We need an enclosed optical sorting machine for people who make nuts, small turned parts and pressings. Their customers no longer accept a bad nut in a box, and checking by hand can't keep up. The machine takes loose parts, looks at each from above, from below and at its outer and inner flank, and sorts into good, bad and recheck. Anything it hasn't judged must never land in good. The first job is M6 nuts at 800 a minute. Later jobs go up to 20 mm across and 20 mm high, and changing some tooling for them is fine.

It gets a floor spot 1.6 m wide at the operator's end and 2.6 m deep, with walkways all round, and must stay under 2.2 m high. Two people roll it into place, so keep it below 750 kg. There's 220 V single phase, 2,000 W at most, and air at 6 bar. The hall is dusty and the nuts are slightly oily. One filling is 55 kg, poured in while the machine runs. The sorted parts leave in loose bins, 600 N in all. The operator needs a 22 inch monitor (VESA 100) and a keyboard whose support bears 100 N. People must see the work but not reach anything that can hurt them, and opening a guard on the moving parts stops them.

We'll build about 60 a year. It's a mid-priced machine: buyers compare quotes, but they pay for one that holds its settings. We have the usual machine builder's shop with welding, sheet metal, machining and assembly. Coating, castings, plastics, gears, electronics and catalogue parts come from suppliers nearby.

# The design

## What 800 nuts a minute asks

An M6 nut is 11.5 mm across corners and weighs about 2.4 g. At 800 a minute, touching nuts must arrive at 800 × 11.5 / 60 = 153 mm/s, and 1.9 kg passes each minute. A 55 kg filling lasts about 29 minutes.

The cameras and jets need gaps between parts, so the inspection track must run faster than the feed. All four views need free sight, including from below.

## Layout

| Choice | Taken | Alternative and why it loses |
|---|---|---|
| Carrying parts past the cameras | Turning glass disc, 500 mm | A belt hides the underside and needs a transfer to a second belt |
| Disc size | Track radius 230 mm | On a 400 mm disc, three 60 mm chutes at the same angles would have about 1 mm between their mouths |
| Place of the feeder | Behind the inspection bay | Beside it, the 1,000 mm feeder bay makes the front 2,330 mm wide, against 1,600 allowed |
| Disc drive | Servo through 10:1 gears | Coupled directly, the loaded disc has about 3,700 times the rotor's inertia |

At 12 rpm the track moves at 2π × 230 × 12 / 60 = 289 mm/s. The nuts are then 21.7 mm apart, with about 10 mm between them.

Clockwise come the entry guide, a part sensor, the four cameras 35° apart, then the jets for bad, good and recheck. A fixed sweep after the last jet pushes whatever remains into recheck, so a dead valve can't put an unjudged part into good. A felt wiper then cleans the track.

## Turning the glass and holding the tools still

The tools need a fixed place inside the track. A hollow column therefore rises through the drive and carries a table above the glass. Its 22 mm bore passes a 7 mm cable and an 8 mm air tube.

The glass lies between silicone washers squeezed from 3 to 2.5 mm. The clamp ring seats on the hub, so the screws can't overload the glass. A crossed roller bearing, 55 × 120 × 15, carries the hub, and a lip seal keeps the grease in.

The gears have 18 and 180 teeth of module 1. Their 0.16 mm of play is 0.4 mm on the track, but the disc turns only one way at work, so the play stays on one side.

## What each drive must give

| Axis | Needed | Available |
|---|---|---|
| Disc | Glass 0.153 + 2 kg of parts 0.106 = 0.26 kg m²; to 12 rpm in 1 s: 0.33 N m, plus seal and wiper drag | 12 N m rated |
| Bowl | Six leaves at 0.7 mm hold 180 N m; at an assumed 4% damping: 14 N m | 20 N m rated |
| Linear feeder | 676 N/mm × 0.45 mm × 0.08 = 24 N | 60 N rated |
| Hopper tray | Bought complete | 30 N rated |

Through the gears, the loaded disc is still about 37 times the rotor's 0.7 kg cm². That suits steady running, not quick starts.

## Two feeders, one file of nuts

A vibrating bowl climbs the nuts up a 14 mm track. The track narrows to an 8 mm ledge, where a second nut abreast falls back. A linear feeder carries the file to the glass. Its lip stands 0.5 mm above the glass, and the nuts step down 1.5 mm.

The springs are steel leaves 40 × 3 mm with 87 mm free between clamps. In the linear feeder the stress is 3 × 206,000 × 3 × 0.45 / 87² = 110 MPa. In the bowl it is about 170 MPa from bending, and an estimated 200 at the edge with twist. Endurance at the clamps is to be tested. With estimated masses of 2.9 kg above and 11.2 kg below, the linear feeder's two leaves resonate near 86 Hz.

The linear feeder shares a deck with the cameras. Counterweights rise on both sides of its rail so that it doesn't pitch, and rubber buffers carry it. The bowl and hopper stand on a deck of their own.

## Cameras that return to their places

Each camera has a 150 mm lift and a fine slide of ±12 mm. The three vertical ones have a focus slide too. One of these three looks down into a 45° mirror to see the inner flank. Every station stands on a dowel and a diamond pin, so it can come off and return.

The track sensor reads from 35 to 65 mm and sits 57 mm above the glass. A 20 mm part leaves 37 mm and a nut about 52, so both are in range.

## Cabinet, guards and reach

Two welded frames, joined by six M8 bolts, are easier to coat and handle than one of 2,280 mm. Sleeves inside the rails take the bolts' pull.

Nine upper doors have safety switches. The tenth, for filling the hopper, has none. From it, round the edge of the partition's opening to the disc, is 644 + 207 = 851 mm. That is only 1 mm beyond an arm's reach of 850 mm, and doesn't cover a person who leans in. Bowl and hopper tray, which go on vibrating by up to about 1 mm each way, are nearer still. A fixed screen behind this door therefore closes off all three. It leaves open only a recess over the hopper's mouth, with a grid of 30 mm squares in its floor. A part of 20 × 20 mm, 28.3 mm from corner to corner, passes, but no hand does, and the tray's edge lies 258 mm below the grid. The bowl is seen and reached through the switched doors. The two bin doors stop the feeders when opened, but not the disc, which an arm reaches up a chute in about 183 + 535 = 718 mm. Their switches must stop the disc too; that isn't in the model yet.

The feeder deck carries about 1,800 N on two 60 × 60 × 2 tubes spanning 1,130 mm. Even with each half at midspan, 900 × 1,130 / 4 = 254 N m gives 30 MPa.

If only three castors bear, one takes about 45% of the weight: 280 kg as estimated, and 338 kg at the full 750. Castors for 250 kg would be overloaded, so these are rated for 350 kg. That leaves under 4%, so each castor's load is to be weighed. With ends free to turn, 3,320 N on one castor bends the rear castor bearer with 3,320 × 235 × 995 / 1,230 = 631,000 N mm, and a front bottom side rail with 2,960 × 350 × 710 / 1,060 = 694,000 N mm. Single 50 × 25 × 2 tubes would see about 280 and 310 MPa, more than the 235 at which S235 yields. The two castor bearers are therefore solid 50 × 25 bars, and a second tube is welded along the underside of each front side rail. Bearer and rail then see about 120 MPa.

## Pieces at 60 a year

No piece repays a mould or press tool, so sheet, tube and plate do the work.

| Pieces | Material | Process and its demand on the shape |
|---|---|---|
| Posts, rails, bearers | S235 tube; solid bar for the two castor bearers | Sawn and welded; 2 mm wall where screws hold, mostly 1.5 elsewhere |
| Doors, panels, recesses | DC01, 1.2 mm | Laser-cut and folded; relieved corners |
| Windows | Acrylic, 5 mm | Laser-cut |
| Decks | 6061, 20 and 15 mm | Routed from one side; threads drilled in a jig |
| Gear case, lid, camera feet | 6061 | Milled from plate |
| Hub, column, pedestal | 6061 | Turned |
| Wheel, pinion | C45, 42CrMo4 | Turned and hobbed; pinion teeth hardened |
| Bowl, chutes, rail, loading screen | 304 | Cut, folded, rolled, spun or milled; bowl, chutes and screen welded |
| Bowl base | Cast iron | Faced from cast bar |
| Entry guide, sweep | Acetal | Milled |

Servo, bearing, glass, optics, magnets, hopper, controls, air unit, castors and feet are bought.

## Cables and air

Switchgear stands on one plate behind the lower front doors, under an earthed, screwed cover. A floor tray and a riser duct carry the long runs. Camera leads hang in loops that allow the lift travel. The table's electrical leads end in one plug box, so one plug and one tube free it.

## Assembly and service

1. Weld and coat the frames, then bolt them together.
2. Lower the main deck through the open roof; slide the feeder deck in from the back.
3. Fit the computer, electrical plate, chutes and bottom camera.
4. Fit the disc drive, glass, table and other cameras.
5. Fit the linear feeder, partition, bowl and hopper.
6. Fit the roof bearers and doors, lower the loading screen in from above, then fit the roofs and panels; test earthing and stops.

To change the glass, the table, the rail and the stations overhanging the glass come off first. To take out the hopper, the rear roof and the loading screen come off first.

## Check against the brief

| Target | Verdict |
|---|---|
| 800 M6 nuts a minute | To be tested: the bowl's estimated 160 mm/s gives 835 touching nuts, a thin margin; if short, the bowl needs more swing and its leaves a new stress sum |
| Four views, three outlets | Met in layout; image quality to be tested |
| Parts of 20 × 20 mm | Room at stations and chutes: met; the parts lie 220 to 240 mm from the axis, between the mirror at 214 and the light at 256, and at its mouth the chute's upper wall is 82 mm over the glass. The lenses' field isn't shown and is to be worked out. Such parts need another bowl, rail and entry guide |
| 1.6 × 2.6 m, under 2.2 m high | Met: about 1.42 m with the air hose stowed outside, 2.33 m over the isolator knob, 1.92 m high with the feet wound out |
| Below 750 kg | Estimated 620 kg; to be weighed, and two people's push measured |
| 2,000 W | Met: the main loads' ratings total 1,265 W, leaving room for losses |
| 6 bar air | Air unit met, rated for 10 bar; jets to be tested |
| 55 kg filling while running | Not shown: the hopper's 15 l hold it only at 3.7 kg a litre, which is to be checked by weighing. The grid over its mouth is 1,473 mm up, so it is filled in small lots, if the buyer agrees; whether 20 mm parts run freely through the grid is to be tested |
| 600 N of bins | Met: the shelf's two ribs see less than 20 MPa, against 235 |
| Keyboard support, 100 N | To be tested with the drawer fully out |
| VESA 100 monitor | Mount met: holes 100 × 100 mm. Sight missed: the screen is 490 mm wide behind a 360 mm door window, and the 561 mm door has no room for a window that wide beside its pull, so the monitor must move outside the doors |
| Nothing unjudged in good | To be tested; parts that no jet takes end in recheck. The valve for good, if stuck open, would still take unjudged ones, so a pressure sensor on its tube must be added to stop the disc |
| Dust and oil | To be tested; the air inlet is filtered, the door gaps aren't sealed, and need it if dust reaches the glass |
| Guards stop motion | The loading door stops nothing, but opens only onto the fixed screen and the hopper's grid, so no moving part is within reach there. Missed at the bin doors until they stop the disc. Elsewhere the circuit is to be tested. There is no brake, but the loaded disc holds only 0.2 J |
| Work in sight | Met: door windows span 1,024 to 1,744 mm up, and the glass lies at 1,110 |
| Holds its settings | Pins return the stations; the slides' drift under vibration is to be tested |
| Mid price | Not costed; parts and shop hours are to be priced |

Weak spots that stay open:

- The bowl's exit and ledge are welded in, so another part size means a second bowl, held by five screws.
- Filled to its hand slot, a bin of nuts weighs about 34 kg. Counting it full at 20 kg suits lifting, but at full rate the good bin then needs emptying every ten minutes, with the feeders stopped. The buyer must say whether that suits; if not, good needs a second bin to switch to, and a guard that lets one be emptied while the other fills.
- The machine rolls on smooth floors only, and stands on its eight feet at work. The buyer is to be asked about the floor.

design.py (build123d, millimetres) builds the pieces and their assembly, and ends with product, the parts list, where each made piece names the folder of its shop programs. Its other words: bodies: what moves as one, the first standing still; joins: how the copies of a body hold; joints: a tree, each at 0 in the pose drawn; stops: copies that meet at the end of a range; couples: gears, screws, belts and cables; springs: their two ends; cables: drawn only; order: each copy with the way it comes from, and how far; show: about six seconds of the product at work; beside: lies by the product; carries: the load of its use; yearly: how many are made in a year; spec: the ratings, loads, sizes and flows of such a product; drives: what moves each axis; tools: tool points with their payload. Part 1 of 6:

FILE: design.py
"""Two-bay optical sorting machine: bowl feeder, glass disc, four cameras and three air jets in a glazed steel cabinet."""

from contextlib import contextmanager
from itertools import count
from math import acos, asin, atan2, cos, degrees, hypot, pi, radians, sin, sqrt, tan

from build123d import *


# ---------------------------------------------------------------- frame
WIDTH, FRONT_BAY, REAR_BAY = 1330, 1280, 1000
FLOOR, HEIGHT = 100, 1800  # room under the frame; the frame's own height
POST_X, POST_Y = 100, 110
RAIL_W, RAIL_H = 50, 25  # top and bottom rails
WAIST, WAIST_Z = 60, 833  # square waist rail and its underside
TUBE_WALL, LIGHT_WALL, TUBE_R = 2, 1.5, 4  # the light wall is for posts and tubes that take no screw
THIN, SHEET, THICK = 1, 1.2, 2  # sheet gauges
LENGTH, TOP, WAIST_TOP = FRONT_BAY + REAR_BAY, FLOOR + HEIGHT, WAIST_Z + WAIST
REAR_Y = FRONT_BAY + REAR_BAY / 2
END_SPAN, SIDE_SPAN, REAR_SPAN = WIDTH - 2 * POST_X, FRONT_BAY - 2 * POST_Y, REAR_BAY - 2 * POST_Y
BASE_TOP, HEAD_Z = FLOOR + RAIL_H, TOP - RAIL_H
FLOOR_TOP = BASE_TOP + THIN
FLOOR_INSET = 40
BAY_BOLT_X, PARTITION_SCREW_X = (-300, 300), (-500, -170, 170, 500)
SLEEVE_D, SLEEVE_WALL, SLEEVE_HOLE = 14, 2.5, 14.5  # the bay bolts pull on these, not on the hollow rails
ROOF_SCREW_IN, ROOF_SCREW_Y, ROOF_INSET = 150, 35, 20
TAB_L, TAB_T, TAB_IN, TAB_SCREW_IN, TAB_PITCH = 60, 4, 28, 38, 32  # the roof bearers are screwed under the side rails
DECK_BEARER_Y, FLOOR_BEARER_Y = (460, 1140), (460, 1120, 1480, 2052)
BEARER_Y = DECK_BEARER_Y[0]
ROOF_BEARER_Y, HANG_X, HANG_PITCH = (180, 1100), 250, 120  # monitor and lamp hang here
PLATE_POST_X, BEARER_HANGER_W = 290, POST_X - WAIST
FOOT_D, FOOT_PLATE_T, FOOT_PLAY = 100, 6, 0.4
FOOT_OFFSET, REAR_FOOT_X, INNER_FOOT_X = 40, 540, 430
BEARER_FEET = [(INNER_FOOT_X, FLOOR_BEARER_Y[1] + FOOT_OFFSET), (INNER_FOOT_X, FLOOR_BEARER_Y[2] - FOOT_OFFSET), (REAR_FOOT_X, FLOOR_BEARER_Y[3] + FOOT_OFFSET)]
FOOT_STEM, STEM_HOLE = 140, 22  # the feet wind 20 out to level it, or 15 in to set it on its castors
CASTOR_X, CASTOR_H, CASTOR_PLATE, CASTOR_HOLES = (480, 380), 85, (100, 110), (70, 80)
PAD, PAD_T, PAD_X = 50, 12, (-450, 0, 450)
LUG, LUG_T, PANEL_SCREW_IN = 45, 6, 27
FASCIA_Z = 694

# ---------------------------------------------------------------- doors and panels
GAP, SEAM = 3, 2
DOOR_DEPTH = 19
STRIKE_DEPTH = DOOR_DEPTH + 2 * SHEET
STRIKE_W, STRIKE_H, CATCH_IN, SWITCH_IN = 100, 12, 55, 105  # tabs for catch and switch; their places from the free edge
STIFFENER, STIFFENER_WALL, STIFFENER_IN = (25, 15), 1, 30  # a closed tube keeps each glazed door from twisting
PIVOT_IN, PIVOT_DEPTH, BUSH_D, END_PLAY = 20, 11, 10, 1  # hidden pin hinges; a door rests on its lower bush
HINGE_PLATE, HINGE_PLATE_T, HINGE_PLATE_END = (250, 16), 3, 10  # these bear a push against the end stop
CATCH_PITCH, CATCH_HOLE_Y = 35, 9
UPPER_H, LOWER_H, PANEL_H = HEAD_Z - WAIST_TOP - 2 * GAP, FASCIA_Z - BASE_TOP - 2 * GAP, WAIST_Z - BASE_TOP - 2 * GAP
PANEL_Z = (BASE_TOP + WAIST_Z) / 2
FRONT_DOOR_W, SIDE_DOOR_W, FEEDER_DOOR_W = (END_SPAN - SEAM) / 2 - GAP, (SIDE_SPAN - SEAM) / 2 - GAP, REAR_SPAN - 2 * GAP
WINDOW_H, WINDOW_R = 720, 70
FRONT_WINDOW, SIDE_WINDOW, FEEDER_WINDOW = (88, 360), (100, 312), (100, 538)  # from the hinge edge, width
PANE_T, PANE_LAP, PANE_STUD_OUT, PANE_STUD_IN, STUD_BASE = 5, 28, 15, 30, (20, 1)
DOOR_PULL, DRAWER_PULL, HATCH_PULL = (68, 116), (150, 50), (56, 34)
PULL_IN, PULL_RIM, PULL_PROUD = 45, 6, 2.5
PULL_DEPTH = 17
PANEL_FLANGE_SHORT = 50  # the flanges stop short of the corner lugs
HATCH_Y, HATCH_Z, HATCH_OPENING, HATCH_PULL_IN = 495, 734, (405, 148), 53
HATCH_W, HATCH_H = HATCH_OPENING[0] - GAP - SEAM, HATCH_OPENING[1] - 2 * SEAM
HATCH_RAIL = (440, 42)
SIDE_STOP_AT, VENT_AT = (759, 743), (967, 691)  # y and z
VENT_R, VENT_SLOT, VENT_PITCH, VENT_RINGS, VENT_BRIDGE = 70, 4, 9, 7, 5
FAN, FAN_T, FAN_HOLES, FAN_SPACER = 120, 25, 105, 3  # 120 mm fan
AIR_RECESS_AT, AIR_RECESS = (814, 309), (400, 208, 110)
CONTROL_RECESS_AT, CONTROL_RECESS = (1799, 375), (380, 284, 140)
HOSE_GLANDS_AT, MAINS_GLAND_AT, GLAND_HOLE = ((887, 160), (1005, 160)), (1533, 215), 16.2
PANEL_PLUGS_AT = (860, 540)  # one plug and one tube free the side panel
AIR_MODULE, AIR_BODY, AIR_Z, AIR_OUT = 60, 50, 26, 55  # length, body, axis above the recess's middle and before its back
AIR_X = (-70, 0, 70, 140)  # shut-off valve, filter, regulator, mist separator
AIR_PORT, AIR_PITCH, AIR_BOSS, COUPLER, AIR_SEAL, AIR_SEAL_DEPTH = 13.16, 1.337, 26, 10, (16, 2), 1.5  # G1/4 ports; the O-rings are squeezed by a quarter
CONTROLLER, CONTROLLER_X, CONTROLLER_HOLE_X = (90, 94, 200), (-10, 115), -90
CABLE_HOLE, PRESSURE_LEAD_Z, RUN_LEAD_AT = 16, 45, (sum(CONTROLLER_X) / 2, -122)
DRAWER_X, DRAWER_Z, DRAWER_FRONT, DRAWER_PULL_Z = -196, 775.5, (732, 84), -5
TRAY_W, TRAY_L, TRAY_H, TRAY_Z = 660, 410, 60, 740
SLIDE_L, SLIDE_H, SLIDE_T, SLIDE_Y, SLIDE_Z, DRAWER_TRAVEL = 400, 35, 12.7, 8, 772, 300
HANGER_L, HANGER_H, HANGER_Y, SLIDE_SCREW_Y = 484, 88, 248, (128, 368)
BUTTON_PANEL_AT, BUTTON_PANEL = (397, 775.5), (324, 109)
BUTTON_STUDS, BUTTON_OPENING = (294, 72), (250, 76)
ISOLATOR_X, START_X, STOP_X, BUTTON_Z, BUTTON_HOLE = -80, 3, 86, -6.5, 22.3  # 22 mm controls
ISOLATOR_HOLES, BUTTON_STROKE = 48, 4
PARTITION_OPENING = (-30, 490, 925, 1206)  # left, right, sill, lintel; the left edge keeps the disc 850 from the loading door
PARTITION_PANE_AT, PARTITION_WINDOW, PARTITION_PANE_ROWS = (288, 1535), (344, 376), 4
PARTITION_FLANGE, LANE_IN, LANE_Z = 40, 125, 1840  # the door switches' cable runs here
CLIP, CLIP_X, CLIP_CABLE = (20, 10), (-360, -200, 200, 360), 5  # and in clips along the top rails
MONITOR_AT, MONITOR_TILT, MONITOR, VESA = (HANG_X, 150, 1533), 10, (510, 45, 305), 100  # VESA 100
MONITOR_BRACKET_T = 4
LAMP_L = 500

# ---------------------------------------------------------------- decks and disc drive, all
DECK_T, DECK_W, DECK_Y = 20, 1200, (55, 1215)
DECK_Z = WAIST_TOP + PAD_T
DECK_TOP = DECK_Z + DECK_T
FEEDER_BEARER_Z, FEEDER_DECK_T, FEEDER_DECK_W, FEEDER_DECK_Y = 608, 15, 1020, (1300, 1890)
FEEDER_BEARER_Y = (1350, 1850)
FEEDER_DECK_Z = FEEDER_BEARER_Z + WAIST + PAD_T
FEEDER_DECK_TOP = FEEDER_DECK_Z + FEEDER_DECK_T
DISC_X, DISC_Y, GLASS_D, GLASS_T, TRACK_R = 150, 860, 500, 10, 230
MODULE, PINION_TEETH, WHEEL_TEETH, BACKLASH = 1, 18, 180, 0.08
CENTRES = MODULE * (PINION_TEETH + WHEEL_TEETH) / 2
PEDESTAL_D, PEDESTAL_H, PEDESTAL_SUNK, PEDESTAL_BORE, PEDESTAL_SPIGOT = 130, 81, 3, 50, 60
CASE_Z = DECK_TOP - PEDESTAL_SUNK + PEDESTAL_H  # the drive's heights count from here
CASE_R, CASE_NOSE_R, CASE_WALL, CASE_FLOOR, CASE_H, LID_T = 108, 55, 13, 18, 65, 10
BEARING_BORE, BEARING_D, BEARING_W, BEARING_Z, BEARING_PITCH = 55, 120, 15, 14, 85  # crossed roller bearing 55 x 120 x 15
INNER_CIRCLE, OUTER_CIRCLE, BEARING_SINK = 65, 105, 5.4
SERVO, SERVO_L, SERVO_PILOT, SERVO_CIRCLE, SERVO_SHAFT, SERVO_FLANGE, SERVO_FLAT = 60, 125, 50, 70, 14, 8, 6  # 60 mm servo flange
TEETH_Z, TEETH_W, WHEEL_BORE, WHEEL_HUB, WHEEL_SINK = 50, 10, 48, 78, 7
WHEEL_TOP = TEETH_Z + TEETH_W
PINION_HUB, PINION_Z, PINION_NECK, SET_SCREW_Z = 28, (8, 34), 15, (16, 25)
SEAL_BORE, SEAL_D, HUB_BORE, HUB_FLANGE, HUB_SPIGOT, HUB_SEAT, HUB_SCREW_Z = 80, 100, 42, 150, 100, 94.5, 96
WASHER_T, WASHER_SQUEEZED, RING_T, RING_CIRCLE = 3, 2.5, 8, 87  # the ring seats on the hub and squeezes the washers by a sixth
HUB_TOP = HUB_SEAT + GLASS_T + 2 * WASHER_SQUEEZED
GLASS_TOP = CASE_Z + HUB_SEAT + WASHER_SQUEEZED + GLASS_T
COLUMN_D, COLUMN_BORE, COLUMN_CIRCLE = 40, 22, 31
DOWEL, DOWEL_L = 5, 16  # ISO 2338; they bring the table and the camera stations back to their places
DIAMOND_D, DIAMOND_LAND, DIAMOND_W, PIN_PRESS = 4.95, 1, 3.5, 0.02  # the second pin of each pair is a diamond pin
TABLE_R, TABLE_T, TABLE_RISE = 158, 10, 40
TABLE_TOP = GLASS_TOP + TABLE_RISE + TABLE_T
COLUMN_H = TABLE_TOP - TABLE_T - DECK_TOP + PEDESTAL_SUNK
PLAY, SEAT_PLAY, LEAD = 0.03, 0.1, 0.5  # clearance of a turned spigot and of a milled seat; lead-in chamfer

# ---------------------------------------------------------------- tools round the track (angles from +x
TOOL_R, TOOL_FOOT_R, TOOL_W, TOOL_PITCH, TOOL_HOLE_Z, TOOL_BAR = 174, 140, 32, 18, 12, (30, 20)
TOOL_T, TOOL_CLAMP_Z, TOOL_LIFT, TOOL_SHIFT = 3, 38, 2, 8  # slots set each tool up or down from outside, and in or out from above
BEAM_OUT, SENSOR_RISE = 16, 6  # the sensors look straight down, this far from their backs
SENSOR_LIFT = 20  # slots raise the track sensor for tall parts
SENSOR_R = TRACK_R - BEAM_OUT
GUIDE_ANGLE, SENSOR_ANGLE, SWEEP_ANGLE, WIPER_ANGLE = 0, -15, 146, 110
TOP_ANGLE, STATION_PITCH = -30, -35
BOTTOM_ANGLE, OUTER_ANGLE, INNER_ANGLE = (TOP_ANGLE + k * STATION_PITCH for k in (1, 2, 3))  # the last two see a part's outer and inner flank
CHUTE_ANGLES, JET_LEAD = (197, 180, 163), 3  # bad, good, recheck
JET_ANGLES = tuple(a + JET_LEAD for a in CHUTE_ANGLES)
TOOL_ANGLES = (GUIDE_ANGLE, SENSOR_ANGLE, OUTER_ANGLE, INNER_ANGLE, *JET_ANGLES, SWEEP_ANGLE, WIPER_ANGLE)
NOZZLE_L, NOZZLE_PORT_X, JET_D, JET_Z, SKIM = 30, 21, 2, 3.5, 0.5
WIPER_L, FELT_L, FELT_T = 72, 36, 6
MIRROR, MIRROR_L, MIRROR_VIEW_Z = 30, 40, 10  # at 45 degrees; the inner camera looks down into it, and so outward
BACKLIGHT, LIT, LIGHT_GAP, LIGHT_SUNK, UNDER_LIGHT_Z = (16, 60, 30), (50, 28), 6, 5, 1080  # lit right to its lower edge
VALVE_R, VALVE, SPLITTER_R, SPLITTER = 95, (40, 20, 26), 50, (30, 60, 16)
PLUG_BOX, PLUG_BOX_AT, PLUG_BOX_HOLES = (30, 130, 20), (80, 55), 116  # radius and angle; one plug and one tube free the table when the glass is changed
CHUTE_W, CHUTE_H, CHUTE_WALL, CHUTE_R, CHUTE_RISE, CHUTE_END_Z, CHUTE_FLANGE = 60, 80, 1.5, 254, 28, 760, (160, 100)  # parts 40 high topple in its mouth
CHUTE_L = (GLASS_TOP + CHUTE_RISE - CHUTE_END_Z) * sqrt(2)
CHUTE_DECK_R = CHUTE_R + GLASS_TOP + CHUTE_RISE - DECK_TOP
BIN, BIN_X, BIN_PITCH, BIN_Z = (400, 170, 200), -430, 180, 545  # each bin slides out past the open doors
BIN_SHELF_X, BIN_SHELF_W, BIN_SHELF_Y, RIB_PITCH = -415, 400, (478, 1144), 260  # the shelf stands on two floor bearers
SHELF_SIDESTEP = 6  # the bin doors' hinge screws pass between the shelf's leg and the post
GUIDE_L, GUIDE_H, GUIDE_T = 380, 40, 3  # each bin is pushed home between two guides, against a stop

# ---------------------------------------------------------------- camera stations
UPRIGHT_W, UPRIGHT_T, UPRIGHT_R, TALL_UPRIGHT_H = 100, 20, 410, 535
SHORT_UPRIGHT_H, STATION_FOOT, STATION_FOOT_T, STATION_FOOT_HOLES, UPRIGHT_SCREWS = 250, (100, 100), 15, (72, 72), 70
GROOVE, SLOT, LIFT = 4, 8.5, 150
CARRIAGE_W, ARM_L, ARM_T, BACK_T, BACK_H, KNOB_Z = 50, 110, 20, 18, 50, 20
TONGUE_W, TONGUE_H = 46, GROOVE + 0.5  # milled to the groove
STAGE, STAGE_H, STAGE_HOLES, STAGE_OUT, FINE = 50, 20, 30, 79, 12
TOP_ARM_Z, TOP_ARM_DOWN, LOW_ARM_Z = 1250, 15, 1050  # the arms' top faces
BRACKET_T, BRACKET_W, BLOCK_H = 4, 40, 30
CAMERA, CAMERA_L, CAMERA_HOLES, LENS_D, LENS_L, LIGHT_D, LIGHT_T = 29, 42, (20, 20), 40, 80, 70, 20  # 29 x 29 camera, C mount
STAGE_R = UPRIGHT_R + GROOVE - STAGE_OUT
BRACKET_REACH = STAGE_R - TRACK_R - CAMERA / 2 - BRACKET_T - STAGE_H  # from the stage's middle to the bracket's outer face
TOP_FOCUS_RISE, BOTTOM_FOCUS_DROP = 90, 226  # the focus stage's middle from the top of the radial one
MIRROR_R = TOOL_R + MIRROR_L - MIRROR_VIEW_Z  # the inner camera's axis
SIDE_STAGE_R, SIDE_CAMERA_OUT = 385, 56
UPRIGHT_Z = DECK_TOP + STATION_FOOT_T
VERTICAL_HOLE, SIDE_HOLE, GROMMET = (418, 86), (300, 110), 24  # cable holes, from each station's axis
RISER_AT, RAIL_SENSOR_HOLE, LINEAR_HOLE, DECK_EARTH = (543, 85), (490, 980), (485, 1085), (-150, 580)

# ---------------------------------------------------------------- feeders, all
LEAN, LEAF_W, LEAF_T, LEAF_PITCH, LEAF_END, LEAF_SCREWS, CLAMP_T, LEAF_SHIM = 15, 40, 3, 107, 10, 20, 5, 1
SHIM_HOLE = 6.2  # close on the screws, so that a shim lies square to its leaves
JACK_L, JACK_HOLE, THIN_NUT, M8_WASHER = 60, 11, 4, 1.6  # M8 studs with a nut on each side of what they carry
BOWL_Y, EXIT_L, EXIT_GAP = 1590, 60, 2  # so short an exit swings only 0.3 sideways
FEED_X, FEED_Y = DISC_X + TRACK_R - 12, (DISC_Y + 60, BOWL_Y - EXIT_L - EXIT_GAP)  # parts land 5 inside the track, and the entry guide moves them out
FEED_W, FEED_H, FEED_DROP, FEED_FLOOR, FEED_RELIEF = 20, 20, 12, 1.5, 85
CHANNEL, RAIL_MOUTH = 12, (15, 40)  # tooled for M6 nuts, 11.5 across corners
LINEAR_Y, LINEAR_L, TOP_BAR, LEAF_BAR, LEAF_BAR_Z, LEAF_HOLE_DROP, FEED_SCREWS = 1198, 320, (40, 30), (100, 20), 967, 18, (-140, -50, 50, 140)
TOP_BAR_TOP = GLASS_TOP - FEED_DROP
# The counterweights rise on both sides of the rail, so that their mass and the rail's lie on one line of throw, and the feeder doesn't pitch
WEIGHT_T, WEIGHT_LEGS, WEIGHT_LEG, WEIGHT_ARCH, WEIGHT_H, WEIGHT_BACK = 12, (-45, 125), 50, 125, 228, 195  # from the leaf bar's middle and underside
TRIM, TRIM_AT, TRIM_TRAVEL = 40, (115, 208), 100  # the trim weight ties them together
LINEAR_BUFFERS, LINEAR_BUFFERS_Y, SMALL_BUFFER, LIP_STOP_Y, LIP_STOP_GAP = (72, 210), 20, (25, 15), -140, 0.2  # a stop screw keeps a pushed lip off the glass
LINEAR_BASE, LINEAR_BASE_T, LINEAR_JACKS, LINEAR_JACKS_Y = (180, 305), 10, (150, 135), -70  # the jacks set the lip 0.5 over the glass, 3 each way
LINEAR_BASE_Z = LEAF_BAR_Z - SMALL_BUFFER[1] - LINEAR_BASE_T
LINEAR_STROKE, AIR_GAP, GAP_SETTING = 0.45, 0.8, 2  # between rail and counterweights; at 86 Hz about 0.18 m/s, enough for 800 M6 nuts a minute, or 1,200 parts of 7 mm
RAIL_SENSOR_Y, RAIL_SENSOR_Z, SENSOR_POST_T = 1000, 1175, 5
BOWL_R, BOWL_BOTTOM_T, BOWL_RIM, SPIRAL_W, SPIRAL_T, SPIRAL_PITCH = 198, 4, 35, 14, 3, 45
SELECTOR, LEDGE, LEDGE_ANGLES = 40, 8, (30, 14)  # the track's last 40 degrees are level and narrow to a ledge, off which a second part abreast falls
SPIRAL_R, SPIRAL_LEAD, SPIRAL_SWEEP = BOWL_R - SPIRAL_W / 2, 360 * SPIRAL_T / SPIRAL_PITCH, 720 - SELECTOR  # over its lead the track rises out of the floor
EXIT_R = BOWL_R - CHANNEL / 2
BOWL_X = FEED_X - EXIT_R
EXIT_RISE = SPIRAL_PITCH * SPIRAL_SWEEP / 360 + SPIRAL_T  # the bowl's heights count from its bottom plate's top
BOWL_Z = GLASS_TOP + FEED_FLOOR + 0.5 - EXIT_RISE
EXIT_W, EXIT_FLOOR, EXIT_DEPTH, FUNNEL, EXIT_COVER, EXIT_COVER_T = 30, 5, 7, (18, 20), (48, 4), 1.5  # the cover's length and its slot
NOTCH_STEPS = ((0, 16, EXIT_RISE - EXIT_FLOOR), (16, 28, EXIT_RISE - 18))  # angles and sill: the exit lies on the first, the rail clears the second
CONE_R, CONE_H, CONE_FLAT, BOSS_D, BOSS_H, BOWL_CIRCLE = 180, 18, 60, 30, 30, 90
SKIMMER, SKIMMER_ANGLE, SKIMMER_CLEAR = (40, 20), 60, 7
BASE_D, BASE_H, DRIVE_TOP_D, DRIVE_TOP_T, SPRING_R, PACKS = 340, 45, 320, 20, 130, (90, 210, 330)
SPRING_BLOCK, BLOCK_HOLE_Z, BLOCK_SCREWS = (40, 45, 25), 14, (26, 32)
PACK_T = 2 * LEAF_T + LEAF_SHIM
SPRING_ROOM = 2 * BLOCK_HOLE_Z + LEAF_PITCH * cos(radians(LEAN)) + PACK_T * sin(radians(LEAN))
DRIVE_TOP_Z = BOWL_Z - BOWL_BOTTOM_T - DRIVE_TOP_T
BASE_Z = DRIVE_TOP_Z - SPRING_ROOM - BASE_H
MAGNET_H, MAGNET_RISE, MAGNET_HOLES, ARMATURE_HOLES = 100, 12, (110, 50), 110  # the magnet stands on jacks, which set its gap
COVER_R, COVER_H, COVER_Z, COVER_SCREW_Z, COVER_SCREWS, COVER_CABLE_Z, COVER_EARTH = BASE_D / 2 + 0.15, 175, 10, 25, (60, 180, 300), 85, -30
BIG_BUFFER, BUFFER_CIRCLE, STAND, STAND_T, STAND_STUDS = (40, 30), 280, 420, 10, 360
STAND_Z, STAND_HOLE, STAND_WASHER = BASE_Z - BIG_BUFFER[1] - STAND_T, 20, 3  # the bowl is set to the rail, 2 each way
BOWL_TWIST = 0.3  # between bowl and base: 0.7 at the leaves, 200 MPa at their edge; at 68 Hz about 0.16 m/s on the track, a little slower than the rail
BIG_STUD, SMALL_STUD, M6_WASHER = 23, 18, 1.6  # rubber buffers with one stud and one nut, which is one diameter deep
FEEDER_HOLE, FEEDER_EARTH = (480, 1450), (430, 1520)
HOPPER_X, HOPPER_FOOT, HOPPER_HOLES, HOPPER_TRAY, HOPPER_LIP = -330, 240, 200, (140, 45), (390, 470)  # the tray's width and height; its lip from the foot
HOPPER_BIN, HOPPER_THROW, HOPPER_STROKE = (130, 340, 230, 20), 20, 0.4  # neck, mouth, funnel and rim: 15 l, or 55 kg of nuts for nearly half an hour
SCREEN_IN, SCREEN_FLANGE, SCREEN_SCREW, SCREEN_SCREW_X = 37, 20, 7, (-370, 0, 370)  # the fixed screen stands just behind the loading door's catches
HOPPER_GRID = (300, 5, 30, 40, 7)  # side, thickness, opening, pitch and number: parts of 20 x 20 pass, but no hand
GRID_Z = FEEDER_DECK_TOP + HOPPER_LIP[1] + 30 + HOPPER_BIN[2] + 2 * HOPPER_BIN[3] + 3  # 3 over the hopper's mouth
LOADING_RECESS = (320, 330, 460)
LOADING_Z = GRID_Z + HOPPER_GRID[1] + LOADING_RECESS[1] / 2

# ---------------------------------------------------------------- electrics, all
PLATE, PLATE_T, PLATE_Z, PLATE_STUD_Z = (1060, 420), 3, 400, 120
PLATE_Y = BEARER_Y - RAIL_H / 2 - PLATE_T
DUCT, DUCT_Z, DUCT_PITCH, DUCT_SLOT, DUCT_SCREWS = (1020, 50, 60), 170, 20, 12, (-450, -150, 150, 450)
DIN_X, DIN_L, DIN_SCREWS = -275, 470, (-200, -80, 80, 200)  # 35 mm device rails
SHORT_DIN_X, SHORT_DIN_L, SHORT_DIN_SCREWS = 329, 120, (-5, 45)
HOOD, HOOD_FOOT, HOOD_SLOT, HOOD_SLOTS = (1028, PLATE[1], 170), 16, (4, 40), (30, 240)  # screwed over all that is live; no part fits through its slots
ENTRY, ENTRY_LAP, ENTRY_SCREWS = (HOOD[0] - 3, 12, 60), 8, (-450, -150, 150, 450)  # these close the hood round the cables, above and below
STRIP_SHIFT = 1  # the long plastic ducts and entry strips are screwed through slots
ENTRY_Y = HOOD[1] / 2 - THIN - ENTRY[1] / 2 - 0.2
TERMINALS_X, BREAKER_X, CONTACTOR_X, RELAY_X, PLC_X, BOARD_X, LIGHTS_X, DRIVE_X, SUPPLY_X = -470, -400, (-355, -305), -250, -130, 40, 150, 240, 450
BRANCH_X, SIGNALS_X, FUSES_X, BRANCH, SIGNALS, FUSES = (280, 340), 310, 370, (18, 85, 70), (40, 80, 70), (36, 70, 70)
TERMINALS, BREAKER, CONTACTOR, RELAY, PLC = (80, 60, 55), (36, 85, 70), (45, 78, 85), (45, 100, 110), (180, 90, 80)
LIGHTS, SERVO_DRIVE, SUPPLY, SUPPLY_HOLES = (80, 130, 100), (50, 160, 150), (115, 215, 30), (50, 150)
BOARD, BOARD_T, BOARD_R, BOARD_HOLES, STANDOFF = (100, 70), 1.6, 2, (90, 60), 10
BOARD_TERMINAL_Y, VALVE_TERMINALS, INPUT_TERMINALS = 32, (-20, 0, 20), (-20, 20)
SHELF_X, SHELF_Y, SHELF, SHELF_Z, SHELF_SCREWS = 450, 520, (220, 480), 655, (170, 516)
COMPUTER, COMPUTER_Y, COMPUTER_HOLES = (220, 380, 130), 495, (160, 300)
KEYBOARD, KEYBOARD_AT = (380, 135, 20), (-90, 150)
TRAY_X, CABLE_TRAY, CABLE_TRAY_Y, RISER, RISER_Z = 510, (100, 50), (490, 1640), 40, (940, 1810)

PITCH = {3: 0.5, 4: 0.7, 5: 0.8, 6: 1, 8: 1.25, 10: 1.5, 12: 1.75, 16: 2}
CLEAR = {3: 3.4, 4: 4.5, 5: 5.5, 6: 6.6, 8: 9, 10: 11, 12: 13, 16: 17.5}
RIVET_HOLE, RIVET_HEAD, STUD_HOLE, LARGE_STUD_HOLE, SMALL_PILOT, LARGE_PILOT = 9, 1.5, 6, 8, 2.3, 3.3
X, Y, Z = Vector(1, 0, 0), Vector(0, 1, 0), Vector(0, 0, 1)
UP, DOWN, CUT = (Align.CENTER, Align.CENTER, Align.MIN), (Align.CENTER, Align.CENTER, Align.MAX), Mode.SUBTRACT


# ================================================================ features
def at(point, way=Z):
    """A place at point whose z axis points along way."""
    return Plane(Vector(point), z_dir=way).location


def polar(r, angle, z=0):
    return Vector(r * cos(radians(angle)), r * sin(radians(angle)), z)


def circle_of(d, number, z=0, start=0):
    return [polar(d / 2, start + 360 * k / number, z) for k in range(number)]


def corners(size, z=0, middle=(0, 0)):
    return [Vector(middle[0] + i * size[0] / 2, middle[1] + j * size[1] / 2, z) for i in (-1, 1) for j in (-1, 1)]


def upright(points, y=0):
    """Points of a wall's face, given as (x, z), at depth y."""
    return [Vector(tuple(p)[0], y, tuple(p)[1]) for p in points]


def moved(place, *points):
    return [(place * Pos(Vector(p))).position for p in points]


def turned_by(place, way):
    return (place * Pos(way)).position - place.position


def slab(x, y, z, mode=Mode.ADD):
    """A box between two values each of x, y and z; a single number is a size about the middle."""
    spans = [sorted(s) if isinstance(s, tuple) else (-s / 2, s / 2) for s in (x, y, z)]
    with Locations(tuple(s[0] for s in spans)):
        Box(*(s[1] - s[0] for s in spans), align=Align.MIN, mode=mode)


def holes(points, way, d, depth):
    """Plain holes that enter at points on a face that looks along way."""
    if points:
        with Locations(*[at(p, way) for p in points]):
            Cylinder(d / 2, depth, align=DOWN, mode=CUT)


def tapped(points, way, d, depth):
    """Blind threads, drilled three pitches deeper."""
    holes(points, way, d, depth)
    holes(points, way, round(d - PITCH[d], 1), depth + 3 * PITCH[d])


def lead_in(point, way, d):
    with Locations(at(point, way)):
        Cone(d / 2 - LEAD, d / 2 + LEAD, 2 * LEAD, align=DOWN, mode=CUT)


def pegs(points, way, d, length):
    with Locations(*[at(p, way) for p in points]):
        Cylinder(d / 2, length, align=UP)


def lathe(*profile):
    """Revolves a closed outline of (radius, z) about z."""
    with BuildSketch(Plane.XZ) as half:
        with BuildLine():
            Polyline(*profile, close=True)
        make_face()
    revolve(half.sketch, axis=Axis.Z)


def hexagon(across, z0, z1, mode=Mode.ADD):
    with BuildSketch(Plane.XY.offset(z0)) as outline:
        RegularPolygon(across / 2, 6, major_radius=False)
    extrude(outline.sketch, amount=z1 - z0, mode=mode)


def plate(size, t, r, middle=(0, 0), plane=Plane.XY, mode=Mode.ADD):
    """A rectangle with round corners, t thick along the plane's normal."""
    with BuildSketch(plane) as outline:
        with Locations(tuple(middle)[:2]):
            RectangleRounded(*size, r)
    extrude(outline.sketch, amount=t, mode=mode)


def window(size, r, middle=(0, 0), t=THICK):
    """An opening in a sheet whose face is y = 0."""
    plate(size, -t, r, middle, Plane.XZ, CUT)


def box_tube(length, w, h, wall=TUBE_WALL, r=TUBE_R):
    """A hollow section along x about its middle, from y = 0 and z = 0."""
    with BuildSketch(Plane.YZ) as section:
        with Locations((w / 2, h / 2)):
            RectangleRounded(w, h, r)
            RectangleRounded(w - 2 * wall, h - 2 * wall, r - wall, mode=CUT)
    extrude(section.sketch, amount=length / 2, both=True)


def fold(a, b, out, up, leg, t):
    """A square bend of inside radius t with its leg, along the edge a to b of a sheet's inner face."""
    a, b = Vector(a), Vector(b)
    with BuildSketch(Plane(a, x_dir=out, z_dir=out.cross(up))) as section:
        with BuildLine():
            CenterArc((0, t), t, -90, 90)
            CenterArc((0, t), 2 * t, -90, 90)
            Line((0, 0), (0, -t))
            Polyline((t, t), (t, t + leg), (2 * t, t + leg), (2 * t, t))
        make_face()
    extrude(section.sketch, amount=(b - a).length, dir=(b - a).normalized())


def folded(path, t, width, plane=Plane.XZ):
    """A strip, t thick to the left of path (whose corners are sharp), bent with an inside radius of t."""
    path = [Vector(*p) for p in path]
    left = [Z.cross(b - a).normalized() for a, b in zip(path, path[1:])]
    other = [p + (m + n) * (t / (1 + m.dot(n))) for p, m, n in zip(path, [left[0], *left], [*left, left[-1]])]
    with BuildSketch(plane) as section:
        with BuildLine():
            Polyline(*path, *other[::-1], close=True)
        make_face()
        for p, q, m, n in zip(path[1:], other[1:], left, left[1:]):
            for corner, r in zip((q, p) if m.cross(n).Z > 0 else (p, q), (t, 2 * t)):
                fillet(section.vertices().sort_by_distance(corner)[0], r)
    extrude(section.sketch, amount=width / 2, both=True)


def tray(w, h, depth, t, short=0, sides=(X, -X, Z, -Z)):
    """A sheet with its face on y = 0 and flanges toward +y, which stop short of the corners."""
    half = lambda way: w / 2 if way.X else h / 2
    slab(w, (0, t), h)
    for out in sides:
        along = Y.cross(out)
        root, reach = out * (half(out) - 2 * t), half(along) - (short or 3 * t)
        for first, last, deep in ((-reach, reach, 0), (reach, reach + (t if short else 3 * t), t), (-reach, -reach - (t if short else 3 * t), t)):
            p, q = root - out * deep + along * first, out * half(out) + along * last
            slab((p.X, q.X), (0, t), (p.Z, q.Z), CUT)  # the bend's room and its reliefs
        fold(root - along * reach + Y * t, root + along * reach + Y * t, out, Y, depth - 2 * t, t)


def vent(x, z):
    """Rings of slots with four bridges."""
    with BuildSketch(Plane.XZ) as slots:
        with Locations((x, z)):
            for k in range(VENT_RINGS):
                Circle(VENT_R - k * VENT_PITCH)
                Circle(VENT_R - k * VENT_PITCH - VENT_SLOT, mode=CUT)
            for angle in (45, -45):
                Rectangle(2 * VENT_R + VENT_PITCH, VENT_BRIDGE, rotation=angle, mode=CUT)
    extrude(slots.sketch, amount=-SHEET, mode=CUT)


def teeth(number, z, width):
    """Involute teeth of 20 degrees, with one tooth on +x."""
    pitch_r = MODULE * number / 2
    base, tip, root = pitch_r * cos(radians(20)), pitch_r + MODULE, pitch_r - 1.25 * MODULE
    roll = lambda r: tan(acos(base / r)) - acos(base / r)
    half = lambda r: degrees((pi * MODULE / 2 - BACKLASH) / (2 * pitch_r) + roll(pitch_r) - roll(max(r, base)))
    low, edges = max(base, root), []
    for k in range(number):
        a, b = 360 * k / number, 360 * (k + 1) / number
        for side in (-1, 1):
            edges.append(Edge.make_three_point_arc(*(polar(r, a + side * half(r), z) for r in (low, (low + tip) / 2, tip))))
            if root < base:
                edges.append(Edge.make_line(*(polar(r, a + side * half(r), z) for r in (root, base))))
        edges.append(Edge.make_three_point_arc(*(polar(tip, a + s * half(tip), z) for s in (-1, 0, 1))))
        edges.append(Edge.make_three_point_arc(*(polar(root, c, z) for c in (a + half(root), (a + b) / 2, b - half(root)))))
    extrude(Face(Wire(edges)), amount=width, dir=Z)


def pear(grow, z0, z1, mode=Mode.ADD):
    """The gear case's outline round wheel and pinion."""
    big, small, angle = CASE_R + grow, CASE_NOSE_R + grow, degrees(acos((CASE_R - CASE_NOSE_R) / CENTRES))
    with BuildSketch(Plane.XY.offset(z0)) as outline:
        with BuildLine():
            CenterArc((0, 0), big, angle, 360 - 2 * angle)
            CenterArc((CENTRES, 0), small, -angle, 2 * angle)
            for a in (angle, -angle):
                Line(polar(big, a), polar(small, a) + X * CENTRES)
        make_face()
    extrude(outline.sketch, amount=z1 - z0, dir=Z, mode=mode)


def leaning_bar(length, w, h):
    """A bar along y on z = 0 whose ends lean like the leaves."""
    shift = h * tan(radians(LEAN))
    with BuildSketch(Plane.YZ) as side:
        Polygon((-length / 2, 0), (length / 2, 0), (length / 2 + shift, h), (-length / 2 + shift, h), align=None)
    extrude(side.sketch, amount=w / 2, both=True)


# ================================================================ frame: x along a wall, y inward
def pivots(span, leaves):
    return [side * (span / 2 - GAP - PIVOT_IN) for side in (-1, 1)[:leaves]]


def strikes(span, leaves, inset=CATCH_IN):
    return [side * (SEAM / 2 + inset) for side in (-1, 1)] if leaves == 2 else [span / 2 - GAP - inset]


def hinge_holes(span, leaves, z, way, insets=(CATCH_IN,)):
    holes([(x, PIVOT_DEPTH, z) for x in pivots(span, leaves)], way, RIVET_HOLE, 2 * TUBE_WALL)
    holes([(x + s * CATCH_PITCH / 2, STRIKE_DEPTH + CATCH_HOLE_Y, z) for inset in insets for x in strikes(span, leaves, inset) for s in (-1, 1)], way, SMALL_PILOT, 2 * TUBE_WALL)


def tab_screws(z):
    """Where the roof bearers' tabs meet a side rail."""
    return [Vector(y - FRONT_BAY / 2 + s * TAB_PITCH / 2, TAB_SCREW_IN, z) for y in ROOF_BEARER_Y for s in (-1, 1)]


def screen_screws(z):
    """Where the loading screen meets the rails of its wall."""
    return [Vector(x, SCREEN_IN + SCREEN_SCREW, z) for x in SCREEN_SCREW_X]


def roof_screws(span, z):
    return [Vector(side * (span / 2 - ROOF_SCREW_IN), ROOF_SCREW_Y, z) for side in (-1, 1)]


def top_rail(span, leaves, tabs=()):
    with BuildPart() as rail:
        box_tube(span, RAIL_W, RAIL_H)
        hinge_holes(span, leaves, 0, -Z, (CATCH_IN, SWITCH_IN))
        holes(roof_screws(span, RAIL_H), Z, LARGE_PILOT, TUBE_WALL)
        holes(tabs, -Z, LARGE_PILOT, TUBE_WALL)
    return rail.part


def waist_rail(span, leaves, doors_below=False, screen=()):
    with BuildPart() as rail:
        box_tube(span, WAIST, WAIST)
        hinge_holes(span, leaves, WAIST, Z)
        holes(screen, Z, LARGE_PILOT, TUBE_WALL)
        if doors_below:
            hinge_holes(span, leaves, 0, -Z, (CATCH_IN, SWITCH_IN))
    return rail.part


def bottom_rail(span, leaves):
    with BuildPart() as rail:
        box_tube(span, RAIL_W, RAIL_H)
        hinge_holes(span, leaves, RAIL_H, Z, ())
    return rail.part


def plain_tube(length, w, h, wall=TUBE_WALL, r=TUBE_R):
    with BuildPart() as tube:
        box_tube(length, w, h, wall, r)
    return tube.part


def make_post():
    return plain_tube(HEIGHT, POST_X, POST_Y, LIGHT_WALL)


def make_top_end_rail():
    return top_rail(END_SPAN, 2)


def make_top_side_rail():
    return top_rail(SIDE_SPAN, 2, tab_screws(0))


def make_top_feeder_rail():
    return top_rail(REAR_SPAN, 1, screen_screws(0))


def make_waist_end_rail():
    return waist_rail(END_SPAN, 2)


def make_waist_side_rail():
    return waist_rail(SIDE_SPAN, 2, doors_below=True)


def make_waist_feeder_rail():
    return waist_rail(REAR_SPAN, 1, screen=screen_screws(WAIST))


def make_bottom_end_rail():
    return bottom_rail(END_SPAN, 2)


def make_bottom_side_rail():
    return bottom_rail(SIDE_SPAN, 2)


def make_bottom_feeder_rail():
    return plain_tube(REAR_SPAN, RAIL_W, RAIL_H)


def bay_bolt_holes(w, h):
    holes([(x, 0, h / 2) for x in BAY_BOLT_X], -Y, CLEAR[8], TUBE_WALL)
    holes([(x, w, h / 2) for x in BAY_BOLT_X], Y, SLEEVE_HOLE, TUBE_WALL)


def make_joint_rail():  # top and bottom, where the bays are bolted together
    with BuildPart() as rail:
        box_tube(END_SPAN, RAIL_W, RAIL_H)
        bay_bolt_holes(RAIL_W, RAIL_H)
        holes([(x, RAIL_W / 2, 0) for x in PARTITION_SCREW_X], -Z, LARGE_PILOT, TUBE_WALL)
        holes(roof_screws(END_SPAN, RAIL_H), Z, LARGE_PILOT, TUBE_WALL)
    return rail.part


def make_waist_joint_rail():
    with BuildPart() as rail:
        box_tube(END_SPAN, WAIST, WAIST)
        bay_bolt_holes(WAIST, WAIST)
        holes([(x, RAIL_W / 2, WAIST) for x in PARTITION_SCREW_X], Z, LARGE_PILOT, TUBE_WALL)
    return rail.part


def sleeve(w):
    with BuildPart() as tube:
        Cylinder(SLEEVE_D / 2, w - TUBE_WALL, align=UP)
        holes([(0, 0, 0)], -Z, SLEEVE_D - 2 * SLEEVE_WALL, w)
    return tube.part


def make_rail_sleeve():
    return sleeve(RAIL_W)


def make_waist_sleeve():
    return sleeve(WAIST)


def make_floor_bearer():
    return plain_tube(WIDTH - 2 * RAIL_W, RAIL_W, RAIL_H)


def make_castor_bearer():  # solid, as one castor can take 45% of the weight
    with BuildPart() as bearer:
        slab(WIDTH - 2 * RAIL_W, (0, RAIL_W), (0, RAIL_H))
    return bearer.part


def make_rail_doubler():  # welded along the underside of a bottom side rail
    return plain_tube(SIDE_SPAN, RAIL_W, RAIL_H)


def make_roof_bearer():
    return plain_tube(WIDTH - 2 * (RAIL_W + GAP), RAIL_W, RAIL_H, LIGHT_WALL)


def make_bearer_tab():  # y from the side wall's face
    with BuildPart() as tab:
        plate((RAIL_W, TAB_L), TAB_T, 4, (0, TAB_IN + TAB_L / 2))
        holes([(s * TAB_PITCH / 2, TAB_SCREW_IN, TAB_T) for s in (-1, 1)], Z, CLEAR[4], TAB_T)
    return tab.part


def make_deck_bearer():
    return plain_tube(WIDTH - 2 * WAIST, WAIST, WAIST)


def make_feeder_bearer():
    return plain_tube(END_SPAN, WAIST, WAIST)


def make_bearer_hanger():  # carries the second feeder bearer from the waist rail
    return plain_tube(WAIST_TOP - FEEDER_BEARER_Z, WAIST, BEARER_HANGER_W, LIGHT_WALL)


PLATE_POST_Z = (FLOOR_TOP + WAIST_Z) / 2


def make_plate_post():
    return plain_tube(WAIST_Z - FLOOR_TOP, RAIL_W, RAIL_H, LIGHT_WALL)


IN_POST = (POST_X - 2 * LIGHT_WALL - FOOT_PLAY, POST_Y - 2 * LIGHT_WALL - FOOT_PLAY)


def make_post_cap():
    with BuildPart() as cap:
        plate(IN_POST, THICK, TUBE_R - LIGHT_WALL)
        holes([(0, 0, THICK)], Z, 5, THICK)  # vent
    return cap.part


def make_foot_plate():
    with BuildPart() as foot:
        plate(IN_POST, FOOT_PLATE_T, TUBE_R - LIGHT_WALL)
        holes([(0, 0, FOOT_PLATE_T)], Z, CLEAR[16], FOOT_PLATE_T)
    return foot.part


def make_castor_plate():
    with BuildPart() as mount:
        plate(CASTOR_PLATE, FOOT_PLATE_T, 5)
        holes(corners(CASTOR_HOLES, FOOT_PLATE_T), Z, 6, FOOT_PLATE_T)
    return mount.part


def make_deck_pad():
    with BuildPart() as pad:
        plate((PAD, PAD), PAD_T, 5)
        holes([(0, 0, PAD_T)], Z, 10, PAD_T)
    return pad.part


def make_panel_lug():
    with BuildPart() as lug:
        with BuildSketch():
            Polygon((4, 0), (LUG, 0), (LUG, LUG), (0, LUG), (0, 4), align=None)
            fillet(vertices().sort_by_distance((LUG, LUG))[0], 8)
        extrude(amount=LUG_T)
        holes([(PANEL_SCREW_IN + GAP, PANEL_SCREW_IN + GAP, LUG_T)], Z, 6, LUG_T)
    return lug.part


def make_fascia():
    opening_w = TRAY_W + 2 * SLIDE_T + 6
    with BuildPart() as fascia:
        folded([(0, WAIST_Z), (0, FASCIA_Z), (RAIL_W, FASCIA_Z)], THICK, END_SPAN, Plane.YZ)
        window((opening_w, TRAY_H + 6), 2, (DRAWER_X, TRAY_Z + TRAY_H / 2))
        window(BUTTON_OPENING, 5, (BUTTON_PANEL_AT[0], BUTTON_PANEL_AT[1] + BUTTON_Z))
        holes(upright(corners(BUTTON_STUDS, middle=BUTTON_PANEL_AT)), -Y, STUD_HOLE, THICK)
        hinge_holes(END_SPAN, 2, FASCIA_Z, -Z)
    return fascia.part


def make_slide_hanger():
    with BuildPart() as hanger:
        folded([(0, -HANGER_H), (0, 0), (-20, 0)], THICK, HANGER_L)
        holes([(0, y - HANGER_Y, SLIDE_Z - WAIST_Z) for y in SLIDE_SCREW_Y], X, CLEAR[4], THICK)
    return hanger.part


CABLE_TRAY_SCREWS = [Vector(TRAY_X, y) for y in (CABLE_TRAY_Y[0] + 50, FLOOR_BEARER_Y[1] - 60, CABLE_TRAY_Y[1] - 50)]


def floor_sheet(bay, middle, feet):
    with BuildPart() as floor:
        with BuildSketch():
            Rectangle(WIDTH - 2 * FLOOR_INSET, bay - 2 * FLOOR_INSET)
            with GridLocations(WIDTH, bay, 2, 2):
                RectangleRounded(2 * (POST_X + GAP), 2 * (POST_Y + GAP), TUBE_R, mode=CUT)
        extrude(amount=THIN)
        holes([(s * x, y - middle, THIN) for x, y in feet for s in (-1, 1)], Z, STEM_HOLE, THIN)
        holes([p + Vector(0, -middle, THIN) for p in CABLE_TRAY_SCREWS if abs(p.Y - middle) < bay / 2], Z, LARGE_PILOT, THIN)
    return floor.part


def make_front_floor():
    return floor_sheet(FRONT_BAY, FRONT_BAY / 2, BEARER_FEET[:1])


def make_rear_floor():
    return floor_sheet(REAR_BAY, REAR_Y, BEARER_FEET[1:])


def make_bin_shelf():
    front, back = BIN_SHELF_Y
    with BuildPart() as shelf:
        folded([(back, FLOOR_TOP - BIN_Z), (back, 0), (front, 0), (front, FLOOR_TOP - BIN_Z)], THICK, BIN_SHELF_W, Plane.YZ)
    return shelf.part


def make_shelf_rib():
    return plain_tube(BIN_SHELF_Y[1] - BIN_SHELF_Y[0] - 5 * THICK, RAIL_W, RAIL_H, LIGHT_WALL)


def make_bin_guide():  # from the stop toward -x
    with BuildPart() as guide:
        with BuildSketch(Plane.XZ):
            Polygon((0, 0), (0, GUIDE_H), (GUIDE_H - GUIDE_L, GUIDE_H), (-GUIDE_L, 10), (-GUIDE_L, 0), align=None)
        extrude(amount=GUIDE_T / 2, both=True)
    return guide.part


def make_bin_stop():
    with BuildPart() as stop:
        slab((0, GUIDE_T), len(CHUTE_ANGLES) * BIN_PITCH + 2 * GUIDE_T, (0, GUIDE_H))
    return stop.part


def bay_walls(bay):
    """The four walls of a bay about its middle, each with its span: front, right, back, left."""
    return [(Rot(0, 0, 90 * k) * Pos(0, -(WIDTH if k % 2 else bay) / 2), bay - 2 * POST_Y if k % 2 else END_SPAN) for k in range(4)]


def roof_holes(bay):
    return [p for wall, span in bay_walls(bay) for p in moved(wall, *roof_screws(span, THIN))]


def roof(bay):
    with BuildPart() as sheet:
        plate((WIDTH - 2 * ROOF_INSET, bay - 2 * ROOF_INSET), THIN, TUBE_R)
        holes(roof_holes(bay), Z, CLEAR[4], THIN)
    return sheet.part


def make_front_roof():
    return roof(FRONT_BAY)


def make_rear_roof():
    return roof(REAR_BAY)


# ================================================================ doors: x and z about the middle, the hinge edge at -x, y inward
def pane_studs(size, middle=(0, 0), rows=3):
    return [(middle[0] + i * (size[0] / 2 + PANE_STUD_OUT), middle[1] + (j / (rows - 1) - 0.5) * (size[1] - 2 * PANE_STUD_IN)) for i in (-1, 1) for j in range(rows)]


def pull_opening(size):
    return size[0] - 2 * PULL_RIM, size[1] - 2 * PULL_RIM


def door(w, h, glazing=None, pull=DOOR_PULL, pull_in=PULL_IN):
    """About its middle. It is alike above and below, so that one piece serves both hands."""
    with BuildPart() as leaf:
        tray(w, h, DOOR_DEPTH, SHEET)
        for side in (-1, 1):
            edge = [((w - CATCH_IN - SWITCH_IN + s * STRIKE_W) / 2, DOOR_DEPTH, side * (h / 2 - SHEET)) for s in (-1, 1)]
            fold(*edge, Y, Z * -side, STRIKE_H - 2 * SHEET, SHEET)
            holes([(PIVOT_IN - w / 2, PIVOT_DEPTH, side * h / 2)], Z * side, BUSH_D, SHEET)
        window(pull_opening(pull), 2, (w / 2 - pull_in, 0))
        if glazing:
            window((glazing[1], WINDOW_H), WINDOW_R, (glazing[0] + glazing[1] / 2 - w / 2, 0))
    return leaf.part


def make_front_door():
    return door(FRONT_DOOR_W, UPPER_H, FRONT_WINDOW)


def make_side_door():
    return door(SIDE_DOOR_W, UPPER_H, SIDE_WINDOW)


def make_feeder_door():
    return door(FEEDER_DOOR_W, UPPER_H, FEEDER_WINDOW)


def make_lower_door():
    return door(FRONT_DOOR_W, LOWER_H)


def make_bin_door():
    return door(SIDE_DOOR_W, PANEL_H)


def make_hatch():
    return door(HATCH_W, HATCH_H, pull=HATCH_PULL, pull_in=HATCH_PULL_IN)


def make_hinge_plate():  # about the pivot
    with BuildPart() as doubler:
        plate(HINGE_PLATE, HINGE_PLATE_T, 2, (HINGE_PLATE[0] / 2 - HINGE_PLATE_END, 0))
        holes([(0, 0, HINGE_PLATE_T)], Z, BUSH_D, HINGE_PLATE_T)
    return doubler.part


def make_door_stiffener():  # from one hinge plate to the other
    return plain_tube(UPPER_H - 2 * (SHEET + HINGE_PLATE_T), *STIFFENER[::-1], STIFFENER_WALL, 2 * STIFFENER_WALL)

def pane(size, rows=3):
    with BuildPart() as glass:
        plate((size[0] + 2 * PANE_LAP, size[1] + 2 * PANE_LAP), -PANE_T, 10, plane=Plane.XZ)
        holes(upright(pane_studs(size, rows=rows)), -Y, STUD_HOLE, PANE_T)
    return glass.part


def make_front_pane():
    return pane((FRONT_WINDOW[1], WINDOW_H))


def make_side_pane():
    return pane((SIDE_WINDOW[1], WINDOW_H))


def make_feeder_pane():
    return pane((FEEDER_WINDOW[1], WINDOW_H))


def make_partition_pane():
    return pane(PARTITION_WINDOW, PARTITION_PANE_ROWS)


# ================================================================ lower panels, about their middles
def on_side(spot):
    return spot[0] - FRONT_BAY / 2, spot[1] - PANEL_Z


def on_feeder_side(spot):
    return spot[0] - REAR_Y, spot[1] - PANEL_Z


def panel_screws(span):
    return upright(corners((span - 2 * (GAP + PANEL_SCREW_IN), PANEL_H - 2 * PANEL_SCREW_IN)))


def panel(span):
    tray(span - 2 * GAP, PANEL_H, DOOR_DEPTH, SHEET, PANEL_FLANGE_SHORT)
    holes(panel_screws(span), -Y, CLEAR[6], SHEET)


def recess_opening(size):
    return size[0] - 2 * SHEET, size[1] - 2 * SHEET


def make_side_panel():
    with BuildPart() as sheet:
        panel(SIDE_SPAN)
        window(HATCH_OPENING, 1, on_side((HATCH_Y, HATCH_Z)))
        window(recess_opening(AIR_RECESS), 1, on_side(AIR_RECESS_AT))
        vent(*on_side(VENT_AT))
        holes(upright([on_side(SIDE_STOP_AT)]), -Y, BUTTON_HOLE, SHEET)
        holes(upright([on_side(p) for p in HOSE_GLANDS_AT]), -Y, GLAND_HOLE, SHEET)
    return sheet.part


def make_feeder_panel():
    with BuildPart() as sheet:
        panel(REAR_SPAN)
        window(recess_opening(CONTROL_RECESS), 1, on_feeder_side(CONTROL_RECESS_AT))
        holes(upright([on_feeder_side(MAINS_GLAND_AT)]), -Y, GLAND_HOLE, SHEET)
    return sheet.part


def make_plain_panel():
    with BuildPart() as sheet:
        panel(REAR_SPAN)
    return sheet.part


def make_back_panel():
    with BuildPart() as sheet:
        panel(END_SPAN)
        vent(0, 0)
    return sheet.part


HATCH_MIDDLE = (GAP - SEAM) / 2


def make_hatch_rail():
    with BuildPart() as rail:
        slab(HATCH_RAIL[0], (SHEET, HATCH_RAIL[1]), (0, THICK))
        hinge_holes(HATCH_W + 2 * GAP, 1, THICK, Z)
    return rail.part


def module_screws(x):
    return [(x + s * 12, AIR_Z) for s in (-1, 1)]


def controller_screws(x):
    return corners((CONTROLLER[0] - 30, CONTROLLER[2] - 30), middle=(x, 0))


def make_air_recess():  # its back is y = 0
    w, h, depth = AIR_RECESS
    with BuildPart() as box:
        tray(w, h, depth, SHEET)
        holes(upright([(-u, v) for x in AIR_X for u, v in module_screws(x)]), -Y, CLEAR[4], SHEET)
        holes([(w / 2, SHEET + AIR_OUT, AIR_Z)], X, CABLE_HOLE, w)  # air in and out
        holes([(-AIR_X[2], 0, AIR_Z + PRESSURE_LEAD_Z)], -Y, CABLE_HOLE, SHEET)
    return box.part


def make_controller_recess():
    w, h, depth = CONTROL_RECESS
    with BuildPart() as box:
        tray(w, h, depth, SHEET)
        holes(upright([(-p.X, p.Y) for x in CONTROLLER_X for p in controller_screws(x)]), -Y, CLEAR[4], SHEET)
        holes([(-CONTROLLER_HOLE_X, depth / 2, -h / 2)], -Z, GROMMET, SHEET)
        holes([(-RUN_LEAD_AT[0], 0, RUN_LEAD_AT[1])], -Y, CABLE_HOLE, SHEET)
    return box.part


def make_drawer_tray():  # its floor is y = 0 and its open end -z
    with BuildPart() as drawer:
        tray(TRAY_W, TRAY_L, TRAY_H, SHEET, sides=(X, -X, Z))
        holes([(TRAY_W / 2, SLIDE_Z - TRAY_Z, y - TRAY_L / 2) for y in SLIDE_SCREW_Y], X, CLEAR[4], TRAY_W)
        holes([(0, TRAY_H / 2, TRAY_L / 2)], Z, CABLE_HOLE, SHEET)
    return drawer.part


def make_drawer_front():
    with BuildPart() as front:
        plate(DRAWER_FRONT, -THICK, 2, plane=Plane.XZ)
        window(pull_opening(DRAWER_PULL), 2, (0, DRAWER_PULL_Z))
    return front.part


def make_button_panel():
    with BuildPart() as sheet:
        plate(BUTTON_PANEL, -THICK, 2, plane=Plane.XZ)
        holes(upright([(START_X, BUTTON_Z), (STOP_X, BUTTON_Z)]), -Y, BUTTON_HOLE, THICK)
        holes(upright([(ISOLATOR_X, BUTTON_Z)]), -Y, 12, THICK)
        holes(upright(corners((ISOLATOR_HOLES,) * 2, middle=(ISOLATOR_X, BUTTON_Z))), -Y, CLEAR[4], THICK)
    return sheet.part


LANE_HOLES = [Vector(s * (WIDTH / 2 - LANE_IN), 0, LANE_Z) for s in (-1, 1)]


def make_partition():
    left, right, sill, lintel = PARTITION_OPENING
    with BuildPart() as wall:
        folded([(PARTITION_FLANGE, HEAD_Z), (0, HEAD_Z), (0, WAIST_TOP), (PARTITION_FLANGE, WAIST_TOP)], SHEET, END_SPAN - 2 * GAP, Plane.YZ)
        window((right - left, lintel - sill), 10, ((left + right) / 2, (lintel + sill) / 2))
        for side in (-1, 1):
            middle = (side * PARTITION_PANE_AT[0], PARTITION_PANE_AT[1])
            window(PARTITION_WINDOW, 50, middle)
            holes(upright(pane_studs(PARTITION_WINDOW, middle, PARTITION_PANE_ROWS)), -Y, CLEAR[4], SHEET)
        holes(LANE_HOLES, -Y, CABLE_HOLE, SHEET)
        holes([(x, RAIL_W / 2, HEAD_Z) for x in PARTITION_SCREW_X], Z, CLEAR[4], HEAD_Z - WAIST_TOP)
    return wall.part


def make_loading_screen():  # its face is y = 0
    with BuildPart() as screen:
        folded([(SCREEN_FLANGE, HEAD_Z), (0, HEAD_Z), (0, WAIST_TOP), (SCREEN_FLANGE, WAIST_TOP)], SHEET, REAR_SPAN - 2 * GAP, Plane.YZ)
        window(recess_opening(LOADING_RECESS), 1, (REAR_Y - BOWL_Y, LOADING_Z))
        holes([p - Y * SCREEN_IN for p in screen_screws(HEAD_Z)], Z, CLEAR[4], HEAD_Z - WAIST_TOP)
    return screen.part


def make_loading_recess():  # its back is y = 0; the grid lies under the opening in its floor
    w, h, depth = LOADING_RECESS
    opening_side, middle = HOPPER_GRID[0] - 20, SCREEN_IN + SHEET + depth - WIDTH / 2 - HOPPER_X
    with BuildPart() as box:
        tray(w, h, depth, SHEET)
        plate((opening_side, opening_side), SHEET, 2, (0, middle), Plane.XY.offset(-h / 2), CUT)
    return box.part
